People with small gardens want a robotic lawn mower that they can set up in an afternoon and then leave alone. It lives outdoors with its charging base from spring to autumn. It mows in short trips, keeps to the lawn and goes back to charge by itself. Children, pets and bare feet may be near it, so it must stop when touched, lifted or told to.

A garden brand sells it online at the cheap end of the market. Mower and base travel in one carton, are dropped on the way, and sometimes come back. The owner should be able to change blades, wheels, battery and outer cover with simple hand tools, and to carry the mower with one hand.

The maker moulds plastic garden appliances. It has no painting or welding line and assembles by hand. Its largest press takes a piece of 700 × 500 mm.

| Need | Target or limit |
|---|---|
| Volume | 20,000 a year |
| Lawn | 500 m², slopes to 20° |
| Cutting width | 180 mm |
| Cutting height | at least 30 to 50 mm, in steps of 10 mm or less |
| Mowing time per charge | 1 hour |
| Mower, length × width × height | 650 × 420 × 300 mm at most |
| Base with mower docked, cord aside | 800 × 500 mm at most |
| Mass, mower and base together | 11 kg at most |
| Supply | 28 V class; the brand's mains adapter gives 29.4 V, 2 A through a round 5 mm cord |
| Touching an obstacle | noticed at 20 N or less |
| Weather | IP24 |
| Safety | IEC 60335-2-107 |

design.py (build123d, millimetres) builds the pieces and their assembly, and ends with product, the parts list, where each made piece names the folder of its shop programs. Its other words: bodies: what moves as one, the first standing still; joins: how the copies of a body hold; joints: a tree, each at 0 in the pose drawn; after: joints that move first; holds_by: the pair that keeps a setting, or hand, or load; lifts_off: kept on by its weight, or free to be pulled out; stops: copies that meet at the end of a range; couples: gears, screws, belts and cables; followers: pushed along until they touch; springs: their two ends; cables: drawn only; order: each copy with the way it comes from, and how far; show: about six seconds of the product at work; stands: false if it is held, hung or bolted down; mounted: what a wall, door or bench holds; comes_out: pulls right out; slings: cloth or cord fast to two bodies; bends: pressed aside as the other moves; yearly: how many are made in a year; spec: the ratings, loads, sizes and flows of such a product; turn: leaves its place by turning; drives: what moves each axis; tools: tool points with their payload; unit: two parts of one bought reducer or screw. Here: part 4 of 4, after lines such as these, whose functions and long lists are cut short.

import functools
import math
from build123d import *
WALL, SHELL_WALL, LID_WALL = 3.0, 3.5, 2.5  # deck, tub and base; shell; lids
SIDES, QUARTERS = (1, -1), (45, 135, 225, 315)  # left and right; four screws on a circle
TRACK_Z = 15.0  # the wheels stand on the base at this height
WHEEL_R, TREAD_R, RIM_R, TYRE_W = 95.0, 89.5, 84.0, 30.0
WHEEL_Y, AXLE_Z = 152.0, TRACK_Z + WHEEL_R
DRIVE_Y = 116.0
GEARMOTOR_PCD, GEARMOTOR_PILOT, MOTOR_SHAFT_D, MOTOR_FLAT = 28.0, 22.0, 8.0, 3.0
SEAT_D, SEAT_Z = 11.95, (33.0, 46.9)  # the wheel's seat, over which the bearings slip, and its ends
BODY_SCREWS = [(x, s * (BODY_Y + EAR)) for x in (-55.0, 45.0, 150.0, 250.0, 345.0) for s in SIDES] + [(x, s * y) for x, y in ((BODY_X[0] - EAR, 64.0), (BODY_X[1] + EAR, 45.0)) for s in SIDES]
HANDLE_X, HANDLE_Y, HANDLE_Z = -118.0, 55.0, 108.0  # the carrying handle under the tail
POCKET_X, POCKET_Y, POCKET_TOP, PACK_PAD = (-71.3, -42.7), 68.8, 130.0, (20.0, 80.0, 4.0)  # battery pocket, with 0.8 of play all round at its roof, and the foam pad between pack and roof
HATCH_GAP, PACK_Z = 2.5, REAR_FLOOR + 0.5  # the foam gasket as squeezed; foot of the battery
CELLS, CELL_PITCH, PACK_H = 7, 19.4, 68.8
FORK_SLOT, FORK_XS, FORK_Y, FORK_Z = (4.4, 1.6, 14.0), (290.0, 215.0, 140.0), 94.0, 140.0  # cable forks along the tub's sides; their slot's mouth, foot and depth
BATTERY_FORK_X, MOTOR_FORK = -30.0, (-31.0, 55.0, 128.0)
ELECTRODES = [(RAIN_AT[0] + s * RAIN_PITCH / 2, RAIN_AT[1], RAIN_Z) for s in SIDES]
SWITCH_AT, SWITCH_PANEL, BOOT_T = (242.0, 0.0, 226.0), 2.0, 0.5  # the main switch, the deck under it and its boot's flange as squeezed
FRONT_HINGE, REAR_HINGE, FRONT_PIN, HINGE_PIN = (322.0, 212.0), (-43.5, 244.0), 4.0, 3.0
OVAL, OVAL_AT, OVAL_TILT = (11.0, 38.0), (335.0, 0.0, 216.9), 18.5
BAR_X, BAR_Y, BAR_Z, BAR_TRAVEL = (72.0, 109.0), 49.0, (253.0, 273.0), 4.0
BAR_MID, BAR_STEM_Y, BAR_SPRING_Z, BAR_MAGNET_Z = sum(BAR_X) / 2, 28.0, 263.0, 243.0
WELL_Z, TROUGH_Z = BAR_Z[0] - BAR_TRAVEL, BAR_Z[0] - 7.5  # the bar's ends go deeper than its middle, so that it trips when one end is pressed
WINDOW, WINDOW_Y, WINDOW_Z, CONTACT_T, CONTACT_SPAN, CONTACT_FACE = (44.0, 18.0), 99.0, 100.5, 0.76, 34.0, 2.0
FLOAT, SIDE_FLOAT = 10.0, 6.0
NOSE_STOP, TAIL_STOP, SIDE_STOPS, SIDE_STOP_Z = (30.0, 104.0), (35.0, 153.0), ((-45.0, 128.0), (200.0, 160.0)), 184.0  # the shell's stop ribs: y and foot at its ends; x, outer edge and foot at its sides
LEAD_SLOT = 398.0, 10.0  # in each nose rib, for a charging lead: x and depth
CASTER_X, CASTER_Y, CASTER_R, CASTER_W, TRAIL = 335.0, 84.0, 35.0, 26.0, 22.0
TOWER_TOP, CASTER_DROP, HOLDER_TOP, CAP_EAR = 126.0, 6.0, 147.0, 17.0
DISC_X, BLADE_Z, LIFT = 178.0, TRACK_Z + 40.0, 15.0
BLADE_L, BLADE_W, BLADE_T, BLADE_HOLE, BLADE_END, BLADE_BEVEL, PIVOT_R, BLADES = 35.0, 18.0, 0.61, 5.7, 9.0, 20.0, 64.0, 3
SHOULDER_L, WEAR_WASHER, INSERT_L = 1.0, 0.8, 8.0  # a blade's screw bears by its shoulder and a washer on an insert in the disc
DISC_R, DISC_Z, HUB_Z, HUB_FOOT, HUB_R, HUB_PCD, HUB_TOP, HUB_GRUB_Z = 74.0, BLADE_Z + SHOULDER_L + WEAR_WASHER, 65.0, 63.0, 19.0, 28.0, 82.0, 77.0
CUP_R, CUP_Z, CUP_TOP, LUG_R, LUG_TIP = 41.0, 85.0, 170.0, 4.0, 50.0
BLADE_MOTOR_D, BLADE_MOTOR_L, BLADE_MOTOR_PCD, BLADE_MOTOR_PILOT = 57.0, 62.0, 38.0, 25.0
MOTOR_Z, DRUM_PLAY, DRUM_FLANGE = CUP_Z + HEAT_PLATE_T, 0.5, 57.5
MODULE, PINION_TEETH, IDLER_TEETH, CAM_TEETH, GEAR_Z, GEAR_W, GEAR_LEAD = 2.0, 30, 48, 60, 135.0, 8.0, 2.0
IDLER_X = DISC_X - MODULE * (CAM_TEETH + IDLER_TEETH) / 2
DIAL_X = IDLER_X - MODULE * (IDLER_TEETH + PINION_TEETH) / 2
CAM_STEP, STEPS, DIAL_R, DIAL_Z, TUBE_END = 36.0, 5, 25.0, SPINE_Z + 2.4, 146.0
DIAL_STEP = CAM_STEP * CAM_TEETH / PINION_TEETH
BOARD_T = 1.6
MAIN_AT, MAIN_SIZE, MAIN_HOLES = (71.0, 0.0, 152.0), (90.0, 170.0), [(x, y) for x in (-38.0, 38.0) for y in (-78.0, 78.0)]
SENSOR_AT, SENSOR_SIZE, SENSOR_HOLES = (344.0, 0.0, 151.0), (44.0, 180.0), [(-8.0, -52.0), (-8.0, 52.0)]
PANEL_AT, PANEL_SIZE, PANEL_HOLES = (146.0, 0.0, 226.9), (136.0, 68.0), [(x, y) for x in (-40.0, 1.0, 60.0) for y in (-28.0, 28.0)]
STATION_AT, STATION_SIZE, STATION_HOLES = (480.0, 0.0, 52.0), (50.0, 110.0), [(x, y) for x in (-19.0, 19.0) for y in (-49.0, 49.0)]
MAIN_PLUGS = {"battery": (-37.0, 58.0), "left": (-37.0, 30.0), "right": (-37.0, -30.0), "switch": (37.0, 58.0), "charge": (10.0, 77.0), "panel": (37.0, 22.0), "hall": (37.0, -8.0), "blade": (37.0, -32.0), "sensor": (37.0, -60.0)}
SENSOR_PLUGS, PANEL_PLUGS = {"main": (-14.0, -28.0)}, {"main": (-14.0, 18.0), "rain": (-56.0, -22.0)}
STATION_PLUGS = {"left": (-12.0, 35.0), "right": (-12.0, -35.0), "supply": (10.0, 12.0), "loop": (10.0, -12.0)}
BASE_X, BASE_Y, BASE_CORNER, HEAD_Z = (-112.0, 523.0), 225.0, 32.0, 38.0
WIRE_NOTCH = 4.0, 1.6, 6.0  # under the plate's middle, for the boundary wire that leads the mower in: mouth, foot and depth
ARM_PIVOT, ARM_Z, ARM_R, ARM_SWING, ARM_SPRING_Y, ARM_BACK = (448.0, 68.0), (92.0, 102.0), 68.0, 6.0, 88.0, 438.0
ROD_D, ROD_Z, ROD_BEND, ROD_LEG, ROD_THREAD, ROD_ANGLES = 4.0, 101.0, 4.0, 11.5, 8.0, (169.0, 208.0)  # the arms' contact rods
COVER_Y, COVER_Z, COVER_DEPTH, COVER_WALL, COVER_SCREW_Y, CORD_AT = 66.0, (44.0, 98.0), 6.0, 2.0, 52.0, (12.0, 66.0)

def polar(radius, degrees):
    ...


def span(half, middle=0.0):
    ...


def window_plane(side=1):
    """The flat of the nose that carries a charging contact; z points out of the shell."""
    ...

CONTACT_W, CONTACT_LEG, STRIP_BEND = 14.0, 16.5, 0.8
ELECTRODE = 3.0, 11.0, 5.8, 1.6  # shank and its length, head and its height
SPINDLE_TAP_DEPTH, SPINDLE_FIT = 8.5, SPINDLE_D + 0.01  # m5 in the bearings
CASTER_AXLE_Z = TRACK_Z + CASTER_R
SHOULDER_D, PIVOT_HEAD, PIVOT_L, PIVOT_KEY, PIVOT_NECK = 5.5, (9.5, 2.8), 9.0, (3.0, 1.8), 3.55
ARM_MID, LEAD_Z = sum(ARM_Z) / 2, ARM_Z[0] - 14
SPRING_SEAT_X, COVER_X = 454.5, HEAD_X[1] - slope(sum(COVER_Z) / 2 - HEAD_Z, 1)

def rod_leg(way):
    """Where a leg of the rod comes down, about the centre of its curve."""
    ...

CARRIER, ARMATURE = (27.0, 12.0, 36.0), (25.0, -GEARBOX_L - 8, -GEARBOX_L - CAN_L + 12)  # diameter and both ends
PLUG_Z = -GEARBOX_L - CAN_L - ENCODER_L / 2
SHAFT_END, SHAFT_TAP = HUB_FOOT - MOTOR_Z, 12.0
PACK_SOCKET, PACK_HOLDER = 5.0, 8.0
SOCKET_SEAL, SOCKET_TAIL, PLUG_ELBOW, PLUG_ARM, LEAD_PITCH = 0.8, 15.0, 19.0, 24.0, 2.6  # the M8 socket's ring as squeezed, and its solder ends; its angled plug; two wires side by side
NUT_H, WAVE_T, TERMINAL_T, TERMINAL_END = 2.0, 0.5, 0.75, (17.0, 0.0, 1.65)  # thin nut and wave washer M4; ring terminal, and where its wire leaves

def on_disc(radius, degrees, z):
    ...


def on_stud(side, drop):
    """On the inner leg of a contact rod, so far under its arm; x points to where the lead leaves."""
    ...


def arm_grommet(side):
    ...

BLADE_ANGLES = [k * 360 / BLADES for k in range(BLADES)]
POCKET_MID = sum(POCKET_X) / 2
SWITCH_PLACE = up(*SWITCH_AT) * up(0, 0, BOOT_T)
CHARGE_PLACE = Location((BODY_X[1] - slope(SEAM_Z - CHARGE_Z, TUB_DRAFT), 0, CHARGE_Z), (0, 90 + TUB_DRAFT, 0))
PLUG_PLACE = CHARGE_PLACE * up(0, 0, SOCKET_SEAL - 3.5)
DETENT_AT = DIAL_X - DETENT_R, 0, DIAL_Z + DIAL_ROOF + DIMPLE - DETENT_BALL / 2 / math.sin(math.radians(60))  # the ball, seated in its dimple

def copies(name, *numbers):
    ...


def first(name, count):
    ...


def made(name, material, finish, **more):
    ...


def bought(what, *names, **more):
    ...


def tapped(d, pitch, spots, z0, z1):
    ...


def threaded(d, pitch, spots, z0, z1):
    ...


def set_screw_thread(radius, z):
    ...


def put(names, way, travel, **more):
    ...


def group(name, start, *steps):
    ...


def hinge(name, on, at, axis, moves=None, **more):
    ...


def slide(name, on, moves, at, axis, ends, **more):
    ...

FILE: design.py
ABOVE, BELOW, AHEAD, BEHIND = (0, 0, 1), (0, 0, -1), (1, 0, 0), (-1, 0, 0)
OUT_OF_NOSE, INTO_NOSE = (tuple(Plane(CHARGE_PLACE).z_dir * s) for s in SIDES)
HANDS = [(1, 1, "left"), (2, -1, "right")]  # copy number, side, name
GREY, ORANGE, SILVER, BLACK = "#3b3e44 plastic", "#f0561a plastic", "#b4b8bc plastic", "#1c1c1e plastic"
REDUCTION, BEARING = 100, "sealed deep groove ball bearing 6001-2RS, 12 x 28 x 8"
GEARMOTOR = f"DC gear motor 36 mm, planetary {REDUCTION}:1, 24 V, 60 rpm, 3 N m at 1 A, Hall encoder with socket"
BLADE_MOTOR = "brushless DC motor 57 mm, 24 V, 60 W, 3000 rpm, 0.2 N m, Hall sensors and thermistor, sealed bearings, shaft 8 x 25 with a flat and an M4 end"
SWITCH, CHARGE_SOCKET = "round rocker switch with silicone splash boot, hole 20, on-off, 10 A", "sealed panel socket M8, A-coded, 3 poles, 60 V, 3 A, with its ring and nut"
DETENT = "press-fit ball plunger 5 x 6, ball 4, stroke 1, stainless, 3.5 to 6.5 N"
FRONT_OPEN, REAR_OPEN, AWAY, STEER = 97.0, 109.0, -480.0, 30.0


def drive_steps(n, s, hand):
    out, rings = (0, s, 0), lambda k: [f"Bearing inner ring-{k}", f"Bearing outer ring-{k}"]
    inward, four = (0, -s, 0), range(4 * n - 3, 4 * n + 1)
    return [
        group(f"{hand} spindle", f"Spindle-{n}", put(rings(2 * n - 1), out, 45), put(rings(2 * n), out, 40)),  # pressed on by their inner rings, then into the housing by their outer ones
        group(f"{hand} housing", f"Bearing housing-{n}", put(f"Shaft seal-{n}", inward, 45), put(f"@{hand} spindle", inward, 60), put(f"Drive pin-{n}", AHEAD, 50), put(f"Drive O-ring-{n}", inward, 10)),
        group(f"{hand} drive", [f"Drive gearbox-{n}", f"Drive motor-{n}", f"Drive rotor-{n}", f"Drive shaft-{n}"], put(f"Motor plate-{n}", out, 30), put(copies("Gearmotor screw", *four), out, 30),
              put(f"@{hand} housing", out, 35)),
        put(f"@{hand} drive", out, 140), put(copies("Drive screw", *four), out, 45),
    ]


def caster_steps(n, s, hand):
    return [
        put(f"Cap O-ring-{n}", ABOVE, 30), put(f"Caster bush-{n}", ABOVE, 50),
        group(f"{hand} caster", f"Caster stem-{n}", put(f"Axle ring-{n}", (0, -1, 0), 40), put(f"Caster wheel-{n}", (0, -1, 0), 40), put(f"Axle cap-{n}", (0, -1, 0), 15)),
        put(f"@{hand} caster", BELOW, 90),
        group(f"{hand} holder", f"Magnet holder-{n}", put(f"Lift magnet-{n}", ABOVE, 10)),
        put(f"@{hand} holder", ABOVE, 30), {"put": [f"Caster pin-{n}"], "path": [[0, -15 * s, 0], [0, 0, 30]]}, put(f"Caster cap-{n}", ABOVE, 40),
        put(copies("Cap screw", 2 * n - 1, 2 * n), ABOVE, 40),
    ]


def wheel_steps(n, s, hand):
    out = (0, s, 0)
    tyre = {"put": [f"Tyre-{n}"], "in_place": "poured"}  # it is injection-moulded over the wheel
    return [group(f"{hand} wheel", f"Wheel-{n}", tyre), put(f"@{hand} wheel", out, 50), put(f"Wheel washer-{n}", out, 20), put(f"Wheel screw-{n}", out, 25), put(f"Hub cap-{n}", out, 30)]


def contact_steps(n, s, hand):
    out = tuple(window_plane(s).z_dir)
    return [group(f"{hand} contact", f"Contact surround-{n}", put(f"Nose contact-{n}", out, 25)), put(f"@{hand} contact", out, 25)]


def arm_steps(n, s, hand):
    stud = [put(name, BELOW, 15) for name in (f"Rod nut-{2 * n - 1}", f"Ring terminal-{n}", f"Rod washer-{n}", f"Rod nut-{2 * n}")]
    return [put(f"Arm grommet-{n}", BEHIND, 25), put(f"Arm spring-{n}", BEHIND, 30), group(f"{hand} arm", f"{hand.title()} charging arm-1", put(f"Contact rod-{n}", ABOVE, 20), *stud),
            put(f"@{hand} arm", BEHIND, 40), put(f"Arm pin-{n}", ABOVE, 40)]


def both(steps):
    return [step for hand in HANDS for step in steps(*hand)]


MOWER_STEPS = [
    *both(drive_steps), *both(caster_steps), group("socket", "Charge socket-1", put("Socket seal-1", INTO_NOSE, 20)), put("@socket", OUT_OF_NOSE, 30), {"put": ["Socket nut-1"], "path": [[15 * v for v in INTO_NOSE], [0, 0, 40]]},
    put(first("Shell post", 4), ABOVE, 80),
    put("Bellows-1", ABOVE, 80), put("Drum-1", ABOVE, 40), put(first("Drum screw", 4), ABOVE, 80), put("Cam ring-1", ABOVE, 70), put("Idler-1", ABOVE, 30),
    put(first("Keeper washer", 3), ABOVE, 60), put([*first("Keeper screw", 2), "Idler screw-1"], ABOVE, 60),
    group("cutter motor", ["Blade motor-1", "Blade rotor-1"], put("Motor O-ring-1", BELOW, 35), put("Heat plate-1", BELOW, 30), put(first("Blade motor screw", 4), BELOW, 35), put("Disc hub-1", BELOW, 25),
          put("Set screw-1", AHEAD, 45), put("Hub washer-1", BELOW, 10), put("Hub screw-1", BELOW, 20)),
    put("Motor cup-1", ABOVE, 120), put("@cutter motor", BELOW, 130), put("Shield-1", BELOW, 50), put(first("Shield screw", 3), BELOW, 50),
    group("disc", "Disc-1", put(first("Blade insert", 3), BELOW, 15), put(first("Blade washer", 3), BELOW, 10), put(first("Blade", 3), BELOW, 10), put(first("Blade screw", 3), BELOW, 20)),
    put("@disc", BELOW, 30), put(first("Disc screw", 3), BELOW, 30),
    put(["Main board-1", "Sensor board-1"], ABOVE, 50), put(first("Board screw", 6), ABOVE, 50), put("Body seal-1", ABOVE, 70),
    group("stop bar", "Stop bar-1", put("Stop magnet-1", BELOW, 10), put(first("Stop spring", 2), BELOW, 25)),
    group("stop unit", "Stop frame-1", put("@stop bar", ABOVE, 30), put(first("Stop washer", 2), BELOW, 15), put(first("Stop screw", 2), BELOW, 25)),
    group("front lid", "Nose-1", put("Oval insert-1", (math.sin(math.radians(OVAL_TILT)), 0, math.cos(math.radians(OVAL_TILT))), 10), put("Front lid-1", ABOVE, 40),
          put("Lid magnet-1", BELOW, 60), put("Front hinge pin-1", (0, 1, 0), 70), put("Front hinge pin-2", (0, -1, 0), 70)),
    group("rear lid", "Rear lid-1", put("Lid magnet-2", BELOW, 15)),
    group("deck", "Deck-1", put(first("Rain electrode", 2), ABOVE, 30), put(["Keypad-1", "Vent membrane-1"], ABOVE, 15), put(["Main switch-1", "Switch rocker-1", "Switch boot-1"], ABOVE, 40),
          put(first("Deck magnet", 2), ABOVE, 15), put(first("Boss O-ring", 6), ABOVE, 55),
          put("@stop unit", ABOVE, 20), put(first("Frame screw", 4), BELOW, 110), put("@front lid", ABOVE, 60), put(first("Nose screw", 2), BELOW, 70),
          put("Key mat-1", BELOW, 100), put("Panel board-1", BELOW, 95), put(first("Panel screw", len(PANEL_HOLES)), BELOW, 100), put("Pinion-1", BELOW, 110), put("Dial O-ring-1", ABOVE, 35), put(["Detent-1", "Detent ball-1"], ABOVE, 30), put("Height dial-1", ABOVE, 40),
          put("Dial washer-1", ABOVE, 35), put("Dial screw-1", ABOVE, 45), put("@rear lid", ABOVE, 40), put("Rear hinge pin-1", (0, 1, 0), 40), put("Rear hinge pin-2", (0, -1, 0), 40)),
    put("@deck", ABOVE, 70), put(first("Body screw", len(BODY_SCREWS)), ABOVE, 140),
    group("pack", "Battery-1", put("Battery pad-1", ABOVE, 10)), put("@pack", BELOW, 80), group("hatch", "Battery hatch-1", put("Hatch gasket-1", ABOVE, 10)), put("@hatch", BELOW, 20), put(first("Hatch screw", 4), BELOW, 25),
    *both(wheel_steps),
    group("shell", "Shell-1", put(first("Socket ring", 4), BELOW, 170), put("Bump magnet-1", BELOW, 130), *both(contact_steps)), put("@shell", ABOVE, 250),
    {"put": ["Charge plug-1"], "path": [[10 * v for v in OUT_OF_NOSE], [0, 0, -100]]},  # the shell's leads are plugged in from below, with the shell on
]
MOWER = {
    "shell": ["Shell-1", "Bump magnet-1", *first("Socket ring", 4), *first("Contact surround", 2), *first("Nose contact", 2)],
    **{f"{hand} wheel": [f"{name}-{n}" for name in ("Drive shaft", "Spindle", "Drive pin", "Wheel", "Tyre", "Wheel washer", "Wheel screw", "Hub cap")] + copies("Bearing inner ring", 2 * n - 1, 2 * n) for n, s, hand in HANDS},
    **{f"{hand} rotor": [f"Drive rotor-{n}"] for n, s, hand in HANDS},
    **{f"{hand} caster": [f"{name}-{n}" for name in ("Caster stem", "Axle cap", "Axle ring", "Magnet holder", "Caster pin", "Lift magnet")] for n, s, hand in HANDS},
    **{f"{hand} caster wheel": [f"Caster wheel-{n}"] for n, s, hand in HANDS},
    "carriage": ["Motor cup-1", "Blade motor-1", "Motor O-ring-1", "Heat plate-1", "Shield-1", *first("Blade motor screw", 4), *first("Shield screw", 3)],
    "disc": ["Blade rotor-1", "Disc hub-1", "Set screw-1", "Hub washer-1", "Hub screw-1", "Disc-1", *(copy for name in ("Disc screw", "Blade screw", "Blade washer", "Blade insert") for copy in first(name, 3))],
    **{f"blade {n}": [f"Blade-{n}"] for n in (1, 2, 3)},
    "cam ring": ["Cam ring-1"], "idler": ["Idler-1"], "dial": ["Pinion-1", "Height dial-1", "Dial washer-1", "Dial screw-1"], "detent ball": ["Detent ball-1"],
    "front lid": ["Front lid-1", "Lid magnet-1"], "rear lid": ["Rear lid-1", "Lid magnet-2"], "rocker": ["Switch rocker-1"],
    "stop bar": ["Stop bar-1", "Stop magnet-1", *first("Stop washer", 2), *first("Stop screw", 2)],
}
CHASSIS = [f"{name}-{n}" for name, count in {
    "Tub": 1, "Body seal": 1, "Deck": 1, "Body screw": len(BODY_SCREWS), "Battery": 1, "Battery hatch": 1, "Hatch gasket": 1, "Hatch screw": 4, "Drive gearbox": 2, "Drive motor": 2, "Motor plate": 2,
    "Gearmotor screw": 8, "Bearing housing": 2, "Bearing outer ring": 4, "Shaft seal": 2, "Drive O-ring": 2, "Drive screw": 8, "Caster bush": 2, "Caster cap": 2, "Cap screw": 4, "Bellows": 1, "Drum": 1,
    "Drum screw": 4, "Keeper washer": 3, "Keeper screw": 2, "Idler screw": 1, "Dial O-ring": 1, "Main board": 1, "Sensor board": 1, "Board screw": 6, "Panel board": 1, "Panel screw": len(PANEL_HOLES), "Keypad": 1, "Key mat": 1,
    "Main switch": 1, "Rain electrode": 2, "Stop frame": 1, "Frame screw": 4, "Stop spring": 2, "Nose": 1, "Oval insert": 1, "Nose screw": 2, "Front hinge pin": 2, "Rear hinge pin": 2, "Shell post": 4,
    "Boss O-ring": 6, "Cap O-ring": 2, "Vent membrane": 1, "Deck magnet": 2, "Switch boot": 1, "Charge socket": 1, "Socket seal": 1, "Socket nut": 1, "Charge plug": 1, "Battery pad": 1, "Detent": 1,
}.items() for n in range(1, count + 1)]


def cable(d, finish, *through):
    """Each place on the way: body, point, direction."""
    return {"d": d, "finish": finish, "through": [[body, [round(v, 2) for v in point], list(way)] for body, point, way in through]}


def socket_at(at, spot, under=False, shift=(0, 0)):
    return at[0] + spot[0] + shift[0], at[1] + spot[1] + shift[1], at[2] + BOARD_T * (not under)


def to_main(name, shift=(0, 0)):
    return "chassis", socket_at(MAIN_AT, MAIN_PLUGS[name], shift=shift), BELOW


def inside(*way):
    return [("chassis", point, direction) for point, direction in way]


RIBBON_LOOP = [(116, 213, BEHIND), (72, 211, BEHIND), (60, 199, BELOW), (72, 187, AHEAD), (94, 184, (1, 0, -0.3))]  # x, z, direction


def in_forks(side, depth):
    """Rearward along a side of the tub, so deep in the slots."""
    return [((x, side * FORK_Y, FORK_Z - depth), BEHIND) for x in FORK_XS]


def from_terminal(name, y):
    """From a pad of the station board, and out at the back of its screw plug."""
    x, y, z = socket_at(STATION_AT, STATION_PLUGS[name], shift=(0, y))
    return ((x, y, z + 1), (1, 0, 0.4)), ((x + 17, y, z + 4), (1, 0, 0.3))


def on_base(*way):
    return [("base", point, direction) for point, direction in way]


def pair_cables(n, s, hand):
    """What runs once on each side: drive motor, switch, rain electrode, charging contact, charging arm and boundary wire."""
    colour, plane, grommet, loop_y = "red rubber" if s > 0 else "black rubber", window_plane(s), Plane(arm_grommet(s)), -CORD_AT[0] + s * LEAD_PITCH / 2
    terminal, plug, wire_z = Plane(on_stud(s, NUT_H)), Plane(PLUG_PLACE), WIRE_NOTCH[2] - 1.5
    away = [((551, 14, 1), (0.2, 1, 0))] if s > 0 else [((532, -3, 6), (-1, 0.4, -0.5)), *(((x, 0, wire_z), BEHIND) for x in BASE_X[::-1]), ((BASE_X[0] - 40, 0, 1), BEHIND)]
    return [
        cable(3, "black rubber", *inside(((-15, s * (DRIVE_Y + PLUG_Z), AXLE_Z), BEHIND), ((-30, s * 27, 114), (-0.1, s, 0.3)), ((MOTOR_FORK[0], s * MOTOR_FORK[1], MOTOR_FORK[2] - 6.5), (0, s, 0)),
                                         ((-22, s * 74, 142), (0.6, 0, 1)), ((12, s * 52, 174), (1, -0.7 * s, 0.2))), to_main(hand)),
        cable(1.8, "red rubber", *inside(((SWITCH_AT[0], 3.5 * s, SWITCH_AT[2] - 22), BELOW), ((266, 26 + 2 * s, 176), (0.7, 0.7, -0.4)), ((303, 74, 148 + s), (0.3, 1, -0.8)), *in_forks(1, 11 - s),
                                         ((121 + s, 90, 156), (-0.4, -0.3, 1)), ((111, 70 + 2 * s, 177), (-0.3, -1, 0))), to_main("switch", (0, 2 * s))),
        cable(1.2, "black rubber", *inside((Vector(ELECTRODES[n - 1]) - Vector(0, 0, ELECTRODE[1]), BELOW), ((78 + 2 * s, -55, 198), (0.3, 1, 0)), (socket_at(PANEL_AT, PANEL_PLUGS["rain"], True, (s, 0)), ABOVE))),
        cable(2, colour, ("shell", plane.from_local_coords((-s * (CONTACT_SPAN - CONTACT_T) / 2, 0, -CONTACT_LEG)), tuple(-plane.z_dir)), ("shell", (392, s * 62, 104), (0, -s, 0.3)),
              ("shell", (LEAD_SLOT[0], s * NOSE_STOP[0], NOSE_STOP[1] + 6.5), (0, -s, 0)),
              *inside(((402, s * 16, 92), (0, -0.3 * s, -1)), ((395, s * 6, 83), (-1, -0.7 * s, 0)), (plug.from_local_coords((PLUG_ARM - 4, s, PLUG_ELBOW)), tuple(-plug.x_dir)))),
        cable(2, colour, (f"{hand} arm", terminal.from_local_coords(TERMINAL_END), tuple(terminal.x_dir)),
              *on_base(((438, s * 48, 76), (0.1, 0, -1)), ((440, s * 60, 64), (0, s, 0)), ((442, s * 70, 73), (0.3, 0, 1)), *((grommet.from_local_coords((0, 0, z)), tuple(-grommet.z_dir)) for z in (2, -5)),
                       ((478, s * 70, 84), (1, 0, 0.6)), ((505, s * 56, 108), (0.2, -s, 0.8)), ((490, s * 24, 122), (-1, -0.5 * s, 0)), ((470, s * 30, 92), (-0.1, 0.2 * s, -1)), (socket_at(STATION_AT, STATION_PLUGS[hand]), BELOW))),
        cable(2, "black rubber", *on_base(*from_terminal("loop", 1.9 * s), *(((COVER_X + x, loop_y, CORD_AT[1]), AHEAD) for x in (1, 9)), ((540, loop_y, 32), BELOW), *away)),
    ]


def driving(way, heading, swivel, turns, seconds):
    move = {"travel.slide": way, "travel.turn": heading, "disc": -360 * turns}
    for n, s, hand in HANDS:
        move |= {f"{hand} wheel": math.degrees(way / WHEEL_R) - s * heading * WHEEL_Y / WHEEL_R, f"{hand} caster.turn": swivel, f"{hand} caster wheel": math.degrees(way / CASTER_R) + heading * CASTER_X / CASTER_R}
    return {"move": move, "seconds": seconds}


product = {
    "name": "Robotic lawn mower with charging base",
    "yearly": 20000,
    "pieces": {
        **made("Shell", "ASA", GREY), **made("Socket ring", "ASA", GREY), **made("Shell post", "rubber EPDM", "black rubber"),
        **made("Contact surround", "ASA", ORANGE), **made("Nose contact", "brass C260", "nickel", set=True),
        **made("Deck", "ASA", ORANGE), **made("Rain electrode", "stainless steel 304", "stainless steel"), **made("Keypad", "PET", "#55585c plastic"), **made("Key mat", "silicone", "light grey rubber"),
        **made("Front lid", "PC", "#232a36 plastic"), **made("Rear lid", "PC", "#1d2027 plastic"), **made("Nose", "ASA", SILVER), **made("Oval insert", "PC", "clear"),
        **made("Stop frame", "ASA", SILVER), **made("Stop bar", "ASA", "#e8432e plastic"), **made("Stop spring", "stainless steel 304", "stainless steel"),
        **made("Tub", "PP-GF30", BLACK), **made("Body seal", "silicone", "white rubber"), **made("Battery hatch", "PP-GF30", BLACK), **made("Hatch gasket", "foam", "black foam"),
        **made("Motor plate", "galvanised steel DX51D", "zinc steel"), **made("Bearing housing", "PBT-GF30", BLACK),
        **made("Spindle", "stainless steel 303", "stainless steel", threads=tapped(5, 0.8, [(0, 0)], SEAT_Z[1], SEAT_Z[1] - SPINDLE_TAP_DEPTH)),
        **made("Wheel", "PP-GF30", ORANGE), **made("Tyre", "TPE", "black rubber"), **made("Hub cap", "ASA", "#111113 plastic"),
        **made("Caster stem", "stainless steel 304", "stainless steel"), **made("Caster bush", "acetal (POM)", "dark grey plastic"), **made("Caster wheel", "PP", BLACK), **made("Magnet holder", "PA6", "white plastic"), **made("Caster cap", "PA6-GF30", BLACK),
        **made("Motor cup", "PBT-GF30", BLACK), **made("Heat plate", "aluminium 5052-H32", "aluminium"), **made("Drum", "PP-GF30", BLACK), **made("Cam ring", "PA6", "#e6e2d6 plastic"), **made("Idler", "acetal (POM)", "white plastic"),
        **made("Pinion", "acetal (POM)", BLACK), **made("Height dial", "ASA", ORANGE), **made("Bellows", "rubber EPDM", "black rubber"), **made("Shield", "PP-GF30", BLACK),
        **made("Disc hub", "aluminium 6061-T6", "aluminium", threads=[*tapped(4, 0.7, [polar(HUB_PCD / 2, a + 60) for a in BLADE_ANGLES], HUB_Z, HUB_Z + 7), set_screw_thread(9, HUB_GRUB_Z)]),
        **made("Disc", "PA6-GF30", BLACK), **made("Blade", "stainless steel 420", "stainless steel"),
        **made("Blade screw", "stainless steel 304", "stainless steel", threads=[{"male": True, "d": 4, "pitch": 0.7, "from": [0, 0, -PIVOT_L], "to": [0, 0, -SHOULDER_L - 0.7]}]),
        **made("Main board", "FR4", "green"), **made("Sensor board", "FR4", "green"), **made("Panel board", "FR4", "green"), **made("Station board", "FR4", "green"),
        **made("Base plate", "PP", "#3a3b3e plastic"), **made("Head", "PP", "#343538 plastic"), **made("Terminal cover", "PP", "#343538 plastic"),
        **made("Left charging arm", "ASA", ORANGE), **made("Right charging arm", "ASA", ORANGE), **made("Arm spring", "stainless steel 304", "stainless steel"),
        **made("Contact rod", "brass C260", "nickel", threads=threaded(ROD_D, 0.7, [tuple(rod_leg(way))[:2] for way in SIDES], -ROD_BEND - ROD_LEG, ROD_THREAD - ROD_BEND - ROD_LEG)),
        **bought("TAPPING 3.5x13", "Head screw", "Body screw", "Hatch screw", "Drive screw", "Cap screw", "Drum screw", "Keeper screw", finish="stainless steel"), **bought("TAPPING 3.5x16", "Shield screw", finish="stainless steel"),
        **bought("TAPPING 2.9x9.5", "Station screw", "Idler screw", "Dial screw", "Board screw", "Panel screw", "Stop screw", finish="stainless steel"), **bought("TAPPING 2.9x13", "Frame screw", "Nose screw", finish="stainless steel"),
        **bought("self-adhesive acoustic vent, water-repellent polyester mesh, 12 mm", "Vent membrane", material="PET", finish="white plastic", grams=0.03),
        **bought("TAPPING 2.9x9.5", "Cover screw", finish="blackened steel"),
        # Machine screws and set screws have a locking patch
        **bought("ISO7045 M3x6", "Gearmotor screw"), **bought("ISO7045 M4x10", "Blade motor screw", "Disc screw", "Hub screw", finish="stainless steel"), **bought("ISO7380 M5x8", "Wheel screw", finish="stainless steel"),
        **bought("ISO4026 M4x5", "Set screw"), **bought("INSERT M4x8", "Blade insert"), **bought("ISO7089 M4", "Blade washer", finish="stainless steel"),
        **bought("centre-grooved pin ISO 8742 3 x 16, stainless", "Arm pin", material="stainless steel", finish="stainless steel", grams=0.9),
        **bought("centre-grooved pin ISO 8742 3 x 22, stainless", "Rear hinge pin", material="stainless steel", finish="stainless steel", grams=1.2),
        **bought("centre-grooved pin ISO 8742 4 x 36, stainless", "Drive pin", material="stainless steel", finish="stainless steel", grams=3.5),
        **bought("half-length grooved pin ISO 8745 4 x 40, stainless", "Front hinge pin", material="stainless steel", finish="stainless steel", grams=3.9),
        **bought("large or penny washer ISO7093 M3, 9 x 0.8, zinc steel", "Stop washer", material="steel", finish="zinc steel", grams=0.35),
        **bought("large or penny washer ISO7093 M4, 12 x 1, zinc steel", "Dial washer", "Hub washer", material="steel", finish="zinc steel", grams=0.8),
        **bought("large or penny washer ISO7093 M5, 15 x 1, zinc steel", "Wheel washer", material="steel", finish="zinc steel", grams=1.2),
        **bought("large or penny washer M4, 16 x 1.2, zinc steel", "Keeper washer", material="steel", finish="zinc steel", grams=1.8),
        **bought(BEARING, "Bearing inner ring", material="bearing steel", finish="steel", grams=7), **bought(BEARING, "Bearing outer ring", material="bearing steel", finish="steel", grams=15),
        **bought("ORING 45x2", "Drive O-ring"), **bought("ORING 14x2", "Dial O-ring"), **bought("ORING 57x2", "Motor O-ring"), **bought("ORING 15x1.5", "Cap O-ring"), **bought("ORING 6x1.5", "Boss O-ring"),
        **bought("MAGNET 8x3", "Lift magnet", "Stop magnet", "Lid magnet", "Deck magnet"), **bought("MAGNET 15x8", "Bump magnet"),
        **bought("rotary shaft seal 12 x 22 x 7, type A, nbr", "Shaft seal", material="rubber NBR", finish="black rubber", grams=4),
        **bought(DETENT, "Detent", material="stainless steel", finish="stainless steel", grams=0.45), **bought(DETENT, "Detent ball", material="hardened steel", finish="hardened steel", grams=0.26),
        **bought("self-adhesive foam pad 80 x 20 x 4", "Battery pad", material="foam", finish="black foam", grams=0.8),
        **bought("push-on axle cap 8 mm, domed, steel", "Axle cap", material="spring steel", finish="chrome", grams=1.5),
        **bought("push-on retaining washer for an 8 mm shaft", "Axle ring", material="spring steel", finish="blackened steel", grams=0.4), **bought("ISO2338 2.5x14", "Caster pin", finish="stainless steel"),
        **bought("rubber grommet, blind, for an 8 mm hole, 8 x 5, 2 mm panel", "Grommet", material="rubber EPDM", finish="black rubber", grams=0.5),
        **bought("rubber grommet, blind, for a 10 mm hole, 10 x 7, 3 mm panel", "Arm grommet", material="rubber EPDM", finish="black rubber", grams=0.6),
        **bought("ISO4035 M4", "Rod nut", finish="nickel"), **bought("DIN137 M4", "Rod washer", finish="stainless steel"),
        **bought("insulated crimp ring terminal for an M4 stud, 0.5 to 1.5 mm2", "Ring terminal", material="copper, tinned", finish="tin", grams=0.64),
        **bought("strain relief bushing, hole 10 x 9, round cord 5", "Cord bushing", material="pa6", finish="black plastic", grams=0.95),
        **bought(CHARGE_SOCKET, "Charge socket", material="brass, nickel plated", finish="nickel", grams=6.1, threads=[*threaded(10, 0.75, [(0, 0)], -12, 0), *tapped(8, 1, [(0, 0)], -4, 3)]),
        **bought(CHARGE_SOCKET, "Socket seal", material="rubber NBR", finish="black rubber", grams=0.1), **bought(CHARGE_SOCKET, "Socket nut", material="brass, nickel plated", finish="nickel", grams=1, threads=tapped(10, 0.75, [(0, 0)], 0, 2.5)),
        **bought("sealed angled cable plug M8, A-coded, 3 poles, 60 V, 3 A", "Charge plug", material="pa66", finish="black plastic", grams=5.9, threads=threaded(8, 1, [(0, 0)], 0, 6.5)),
        **bought(SWITCH, "Main switch", material="pa6", finish="black plastic", grams=4.1), **bought(SWITCH, "Switch rocker", material="pc", finish="black plastic", grams=1.6),
        **bought(SWITCH, "Switch boot", material="silicone", finish="clear", grams=0.6),
        **bought(GEARMOTOR, "Drive gearbox", material="steel and zinc", finish="steel", grams=108, threads=tapped(3, 0.5, [polar(GEARMOTOR_PCD / 2, a) for a in QUARTERS], 0, -7)),
        **bought(GEARMOTOR, "Drive motor", material="zinc steel", finish="grey zinc steel", grams=137), **bought(GEARMOTOR, "Drive rotor", material="steel and copper", finish="copper", grams=90),
        **bought(GEARMOTOR, "Drive shaft", material="steel C45", finish="steel", grams=85),
        **bought(BLADE_MOTOR, "Blade motor", material="aluminium, steel and copper", finish="black paint", grams=560, threads=tapped(4, 0.7, [polar(BLADE_MOTOR_PCD / 2, a) for a in QUARTERS], 0, 9)),
        **bought(BLADE_MOTOR, "Blade rotor", material="steel", finish="steel", grams=170, threads=tapped(4, 0.7, [(0, 0)], SHAFT_END, SHAFT_END + SHAFT_TAP)),
        **bought("lithium-ion battery pack 7S1P 18650, 28 V 3 Ah, with protection board, fuse, thermistor and a three-way socket", "Battery", material="lithium-ion cells in shrink sleeve", finish="#2a62b8 plastic", grams=410),
    },
    "bodies": {"base": ["Base plate-1"], "chassis": CHASSIS, **MOWER,
               **{f"{hand} arm": [f"{hand.title()} charging arm-1", f"Contact rod-{n}", f"Arm pin-{n}", f"Ring terminal-{n}", f"Rod washer-{n}", *copies("Rod nut", 2 * n - 1, 2 * n)] for n, s, hand in HANDS}},
    "joins": [
        *[[f"Socket ring-{n}", "Shell-1", "glue"] for n in (1, 2, 3, 4)], *[[f"Shell post-{n}", "Tub-1", "snap"] for n in (1, 2, 3, 4)],
        ["Bump magnet-1", "Shell-1", "glue"], ["Oval insert-1", "Nose-1", "glue"], ["Keypad-1", "Deck-1", "glue"], ["Vent membrane-1", "Deck-1", "glue"], ["Main switch-1", "Deck-1", "snap"],
        ["Grommet-1", "Terminal cover-1", "snap"], ["Cord bushing-1", "Terminal cover-1", "snap"], ["Lid magnet-1", "Front lid-1", "glue"], ["Lid magnet-2", "Rear lid-1", "glue"],
        ["Stop magnet-1", "Stop bar-1", "glue"],  # south pole down; the other way up, or lost, it reads as a pressed bar
        ["Detent-1", "Deck-1", "press"], ["Battery pad-1", "Battery-1", "glue"],
        *[[insert, "Disc-1", "press"] for insert in first("Blade insert", 3)],  # they are knurled and melted in
        *[[f"Bearing outer ring-{k}", f"Bearing housing-{(k + 1) // 2}", "press"] for k in (1, 2, 3, 4)], *[[f"Bearing inner ring-{k}", f"Spindle-{(k + 1) // 2}", "press"] for k in (1, 2, 3, 4)],
        *[join for n, s, hand in HANDS for join in (
            [f"Contact surround-{n}", "Shell-1", "snap"], [f"Nose contact-{n}", f"Contact surround-{n}", "stake"], [f"Rain electrode-{n}", "Deck-1", "glue"], [f"Deck magnet-{n}", "Deck-1", "glue"],
            [f"Spindle-{n}", f"Drive shaft-{n}", "glue"],  # retaining compound takes up the play of the flat
            [f"Drive pin-{n}", f"Spindle-{n}", "press"], [f"Arm grommet-{n}", "Head-1", "snap"],
            [f"Front hinge pin-{n}", "Nose-1", "press"], [f"Rear hinge pin-{n}", "Deck-1", "press"], [f"Shaft seal-{n}", f"Bearing housing-{n}", "press"],
            [f"Tyre-{n}", f"Wheel-{n}", "overmould"], [f"Hub cap-{n}", f"Wheel-{n}", "snap"], [f"Axle cap-{n}", f"Caster stem-{n}", "press"], [f"Axle ring-{n}", f"Caster stem-{n}", "press"],
            [f"Lift magnet-{n}", f"Magnet holder-{n}", "glue"], [f"Caster pin-{n}", f"Magnet holder-{n}", "press"],  # the magnet's north pole up
            [f"Caster bush-{n}", "Tub-1", "press"], [f"Arm pin-{n}", f"{hand.title()} charging arm-1", "press"], [f"Contact rod-{n}", f"{hand.title()} charging arm-1", "glue"])],
    ],
    "joints": [
        {"name": "travel", "type": "turn-slide", "on": "base", "moves": "chassis", "at": [0, 0, TRACK_Z], "axis": AHEAD, "about": ABOVE, "range": {"slide": [AWAY, 0], "turn": span(STEER)},
         "after": {"travel.slide": AWAY}, "lifts_off": True, "comes_out": True},
        *[hinge(f"{hand} {part}", "chassis", (0, s * y, AXLE_Z), (0, 1, 0)) for n, s, hand in HANDS for part, y in (("wheel", WHEEL_Y), ("rotor", DRIVE_Y + ARMATURE[1]))],
        *[{"name": f"{hand} caster", "type": "turn-slide", "on": "chassis", "moves": f"{hand} caster", "at": [CASTER_X, s * CASTER_Y, TOWER_TOP], "axis": [0, 0, 1],
           "range": {"slide": [-CASTER_DROP, 0], "turn": [-180, 180]}, "after": {"travel.slide": AWAY}, "holds_by": "load"} for n, s, hand in HANDS],
        *[hinge(f"{hand} caster wheel", f"{hand} caster", (CASTER_X - TRAIL, s * CASTER_Y, CASTER_AXLE_Z), (0, 1, 0)) for n, s, hand in HANDS],
        hinge("dial", "chassis", (DIAL_X, 0, DIAL_Z), ABOVE, range=span(DIAL_STEP * (STEPS - 1) / 2), holds_by=["Detent ball-1", "Height dial-1"]),
        slide("detent", "chassis", "detent ball", DETENT_AT, BELOW, (-0.1, 0.9)),
        hinge("idler", "chassis", (IDLER_X, 0, GEAR_Z), ABOVE), hinge("cam ring", "chassis", (DISC_X, 0, GEAR_Z), ABOVE),
        slide("height", "chassis", "carriage", (DISC_X, 0, CUP_TOP), ABOVE, span(LIFT)),
        hinge("disc", "carriage", (DISC_X, 0, HUB_Z), ABOVE),
        *[hinge(f"blade {n}", "disc", on_disc(PIVOT_R, a, BLADE_Z).position, ABOVE) for n, a in enumerate(BLADE_ANGLES, 1)],
        slide("bump", "chassis", "shell", (DISC_X, 0, 190), AHEAD, span(FLOAT), after={"travel.slide": AWAY}),  # the shell has no guide: it floats on its posts, also 6 to each side
        hinge("front lid", "chassis", (FRONT_HINGE[0], 0, FRONT_HINGE[1]), (0, 1, 0), range=[0, FRONT_OPEN], holds_by="hand"),  # magnets hold each lid shut, and its weight holds it open
        hinge("rear lid", "chassis", (REAR_HINGE[0], 0, REAR_HINGE[1]), (0, -1, 0), range=[0, REAR_OPEN], holds_by="hand"),
        slide("stop bar", "chassis", "stop bar", (BAR_MID, 0, WELL_Z), BELOW, (0, BAR_TRAVEL)),
        hinge("main switch", "chassis", SWITCH_PLACE.position, BEHIND, "rocker", range=[0, 20], holds_by=["Switch rocker-1", "Main switch-1"]),
        *[hinge(f"{hand} arm", "base", (ARM_PIVOT[0], s * ARM_PIVOT[1], ARM_MID), (0, 0, s), range=[0, ARM_SWING]) for n, s, hand in HANDS],
    ],
    "stops": [
        {"joint": "stop bar", "at": 0, "between": ["Stop washer-1", "Stop frame-1"]}, {"joint": "stop bar", "at": BAR_TRAVEL, "between": ["Stop bar-1", "Stop frame-1"]},
        *[{"joint": "bump", "at": s * FLOAT, "between": ["Shell-1", "Deck-1"]} for s in SIDES],
        {"joint": "front lid", "at": 0, "between": ["Front lid-1", "Deck-1"]}, {"joint": "rear lid", "at": 0, "between": ["Rear lid-1", "Deck-1"]},
        {"joint": "front lid", "at": FRONT_OPEN, "between": ["Front lid-1", "Nose-1"]}, {"joint": "rear lid", "at": REAR_OPEN, "between": ["Rear lid-1", "Deck-1"]},
        *[{"joint": f"{hand} arm", "at": ARM_SWING, "between": [f"{hand.title()} charging arm-1", "Head-1"]} for n, s, hand in HANDS],
    ],
    "couples": [
        *[{"follows": f"{hand} rotor", "drive": f"{hand} wheel", "ratio": REDUCTION, "between": [f"Drive rotor-{n}", f"Drive shaft-{n}"], "unit": True} for n, s, hand in HANDS],
        {"follows": "idler", "drive": "dial", "ratio": -PINION_TEETH / IDLER_TEETH, "between": ["Idler-1", "Pinion-1"]},
        {"follows": "cam ring", "drive": "idler", "ratio": -IDLER_TEETH / CAM_TEETH, "between": ["Cam ring-1", "Idler-1"]},
    ],
    "followers": [
        {"joint": "height", "between": ["Motor cup-1", "Cam ring-1"], "toward": -1}, {"joint": "detent", "between": ["Detent ball-1", "Height dial-1"], "toward": -1},
        *[{"joint": f"{hand} arm", "between": [f"Contact rod-{n}", f"Nose contact-{n}"], "toward": 1} for n, s, hand in HANDS],
    ],
    "bends": [[f"Shell post-{n}", f"Socket ring-{n}"] for n in (1, 2, 3, 4)],
    "slings": [["Bellows-1", "chassis", "carriage"]],  # it folds with the carriage but is never taut
    "springs": [
        *[{"copy": f"Stop spring-{n}", "from": ["chassis", [BAR_MID, s * BAR_STEM_Y, WELL_Z]], "to": ["stop bar", [BAR_MID, s * BAR_STEM_Y, BAR_SPRING_Z]]} for n, s, hand in HANDS],
        *[{"copy": f"Arm spring-{n}", "from": ["base", [SPRING_SEAT_X, s * ARM_SPRING_Y, ARM_MID]], "to": [f"{hand} arm", [ARM_BACK, s * ARM_SPRING_Y, ARM_MID]]} for n, s, hand in HANDS],
    ],

    # Rails. Base: 29.4 V 2 A by a cord to the station board, which has a 3 A fuse and surge clamps, switches the charging arms and drives the boundary loop by a DRV8871. Cord and loop end in plugs that are reached behind the cover.
    # One end of the loop runs out under the plate and leads the mower in. The class II mains adapter at the cord's far end and the loop round the lawn are left out
    # Battery: 21 to 29 V, through an 8 A fuse and the main switch to the main board. From it 12 V 0.1 A for the gates, 5 V 1 A (TPS5430) and 3.3 V 0.3 A (AMS1117) for controller, encoders and sensors.
    # Charging: 2 A from the nose contacts by the M8 plug, through a transistor and a diode; the controller closes the transistor only while the pack's thermistor reads 0 to 45 C.
    # Motor rail: battery volts, 8 A, through a high-side transistor. It opens and stays open when the stop bar is pressed, both casters drop, the main board's tilt sensor (LIS3DH) trips or the blade takes 9 A, until the controller arms it anew; the controller can open it too.
    # Each drive motor: a DRV8871, limited to 1.9 A, and two encoder inputs, on its six-core lead. Blade motor: three IR2104 with six MOSFETs (6.5 A peak, read to 11 A) on its phase lead, and three Hall inputs and a thermistor on its sensor lead.
    # All brake by shorting, the blade also with the rail open. Sensor board (two pickups, two lift sensors, two bump sensors that also miss a lifted shell): its eight-core lead.
    # Panel board (keys, lamps, two stop sensors, rain electrodes): the seven-core ribbon. The battery's lead, the ribbon and the arms' leads lie in loops, so that pack, deck and head come away far enough to be unplugged.
    "cables": [
        *both(pair_cables),
        cable(4, "black rubber", *inside(((POCKET_MID, POCKET_Y - 14, PACK_Z + PACK_H + PACK_SOCKET), ABOVE), ((-64, 72, 158), (-0.3, 1, 0)), ((-72, 87, 130), BELOW), ((-72, 89, 95), BELOW), ((-58, 92, 80), AHEAD), ((-45, 94, 96), ABOVE),
                                         ((-45, 94, 122), ABOVE), ((BATTERY_FORK_X, FORK_Y, FORK_Z - 2), AHEAD), ((4, 84, 166), (1, -0.5, 0.8)), ((24, 66, 184), (1, -0.7, 0))), to_main("battery")),
        cable(3, "black rubber", *inside((Plane(CHARGE_PLACE).from_local_coords((0, 0, SOCKET_SEAL - SOCKET_TAIL)), INTO_NOSE), ((330, 14, 126), (-1, 0.9, 0.1)), ((310, 60, 132), (-0.2, 1, 0.1)), *in_forks(1, 6),
                                         ((112, 93, 150), (-1, 0, 1)), ((94, 84, 174), (-1, -0.5, 0.3))), to_main("charge")),
        *[cable(d, "black rubber", ("carriage", (DISC_X, y, MOTOR_Z + BLADE_MOTOR_L), ABOVE), ("carriage", (DISC_X - 3, y, 180), (-0.2, 0, 1)), ("chassis", (135, (y + MAIN_PLUGS[plug][1]) / 2, 210), (-1, -0.2, -0.1)), to_main(plug))
          for d, y, plug in ((4, -18, "blade"), (2.5, -10, "hall"))],
        *[cable(1.2, "grey rubber", *inside((socket_at(PANEL_AT, PANEL_PLUGS["main"], True, (0, 2 * k)), BELOW), *(((x, 20 + 1.3 * k, z), way) for x, z, way in RIBBON_LOOP)), to_main("panel", (0, 2 * k)))
          for k in range(-3, 4)],
        cable(3, "black rubber", *inside((socket_at(SENSOR_AT, SENSOR_PLUGS["main"]), ABOVE), ((318, -46, 174), (-0.6, -1, 0)), ((308, -78, 150), (-0.1, -0.8, -1)), *in_forks(-1, 6),
                                         ((121, -90, 158), (-0.4, 0.3, 1)), ((111, -72, 178), (-0.3, 1, 0))), to_main("sensor")),
        *[cable(1.8, colour, *on_base(*from_terminal("supply", 3.8 * s), ((COVER_X - 3, CORD_AT[0] + s, CORD_AT[1]), AHEAD))) for s, colour in zip(SIDES, ("red rubber", "black rubber"))],
        cable(5, "black rubber", ("base", (COVER_X - 4, *CORD_AT), AHEAD), ("base", (COVER_X + 13, *CORD_AT), AHEAD), ("base", (556, 6, 28), (0.3, -0.4, -1)),
              ("base", (569, -35, 2.5), (0, -1, 0)), ("base", (566, -115, 2.5), (0, -1, 0)), ("base", (569, -155, 2.5), (0.05, -1, 0)), ("base", (569, -230, 2.5), (0, -1, 0))),
    ],
    "drives": [
        *[{"joint": f"{hand} wheel", "by": [f"Drive motor-{n}", f"Drive rotor-{n}"], "rated": 3, "peak": 5.8, "speed": 300} for n, s, hand in HANDS],
        {"joint": "disc", "by": ["Blade motor-1", "Blade rotor-1"], "rated": 0.2, "peak": 0.4, "speed": 17400},
    ],
    "tools": [{"on": "Disc-1", "at": [DISC_X, 0, BLADE_Z], "payload_kg": 0}],
    "order": [
        {"put": ["Base plate-1"]}, put("Station board-1", ABOVE, 20), put(first("Station screw", 4), ABOVE, 25),
        group("head", "Head-1", *both(arm_steps)), put("@head", ABOVE, 50), put(first("Head screw", 4), BELOW, 70),
        group("cover", "Terminal cover-1", put(["Cord bushing-1", "Grommet-1"], AHEAD, 20)), put("@cover", AHEAD, 20), put(first("Cover screw", 2), AHEAD, 20),
        group("mower", "Tub-1", *MOWER_STEPS), put("@mower", BEHIND, 600),
    ],
    "show": [
        {"move": {"rear lid": REAR_OPEN, "front lid": FRONT_OPEN}, "seconds": 0.6}, {"move": {"dial": -2 * DIAL_STEP}, "seconds": 0.5}, {"move": {"dial": DIAL_STEP}, "seconds": 0.5},
        {"move": {"rear lid": 0, "front lid": 0}, "seconds": 0.5},
        driving(AWAY, 0, 0, 0, 1.5), driving(AWAY, STEER, 90, 2, 0.7), driving(AWAY, 0, -90, 4, 0.7), driving(0, 0, 0, 8, 1.5),
        {"move": {"stop bar": BAR_TRAVEL}, "seconds": 0.2}, {"move": {"stop bar": 0}, "seconds": 0.2},
    ],
    "stands": False, "mounted": ["Base plate-1"],  # it lies on the lawn, where its owner may peg it through four wells; the mower stands on it by its weight
    "spec": {"grams": 9900, "volts": 28, "ip": 24, "run_hours": 1,
             "loads": [{"on": "Tub-1", "newtons": 160, "way": BEHIND, "at": [HANDLE_X + WALL, 0, HANDLE_Z + 12]}]},  # the mower hangs from its handle, with a jerk
}
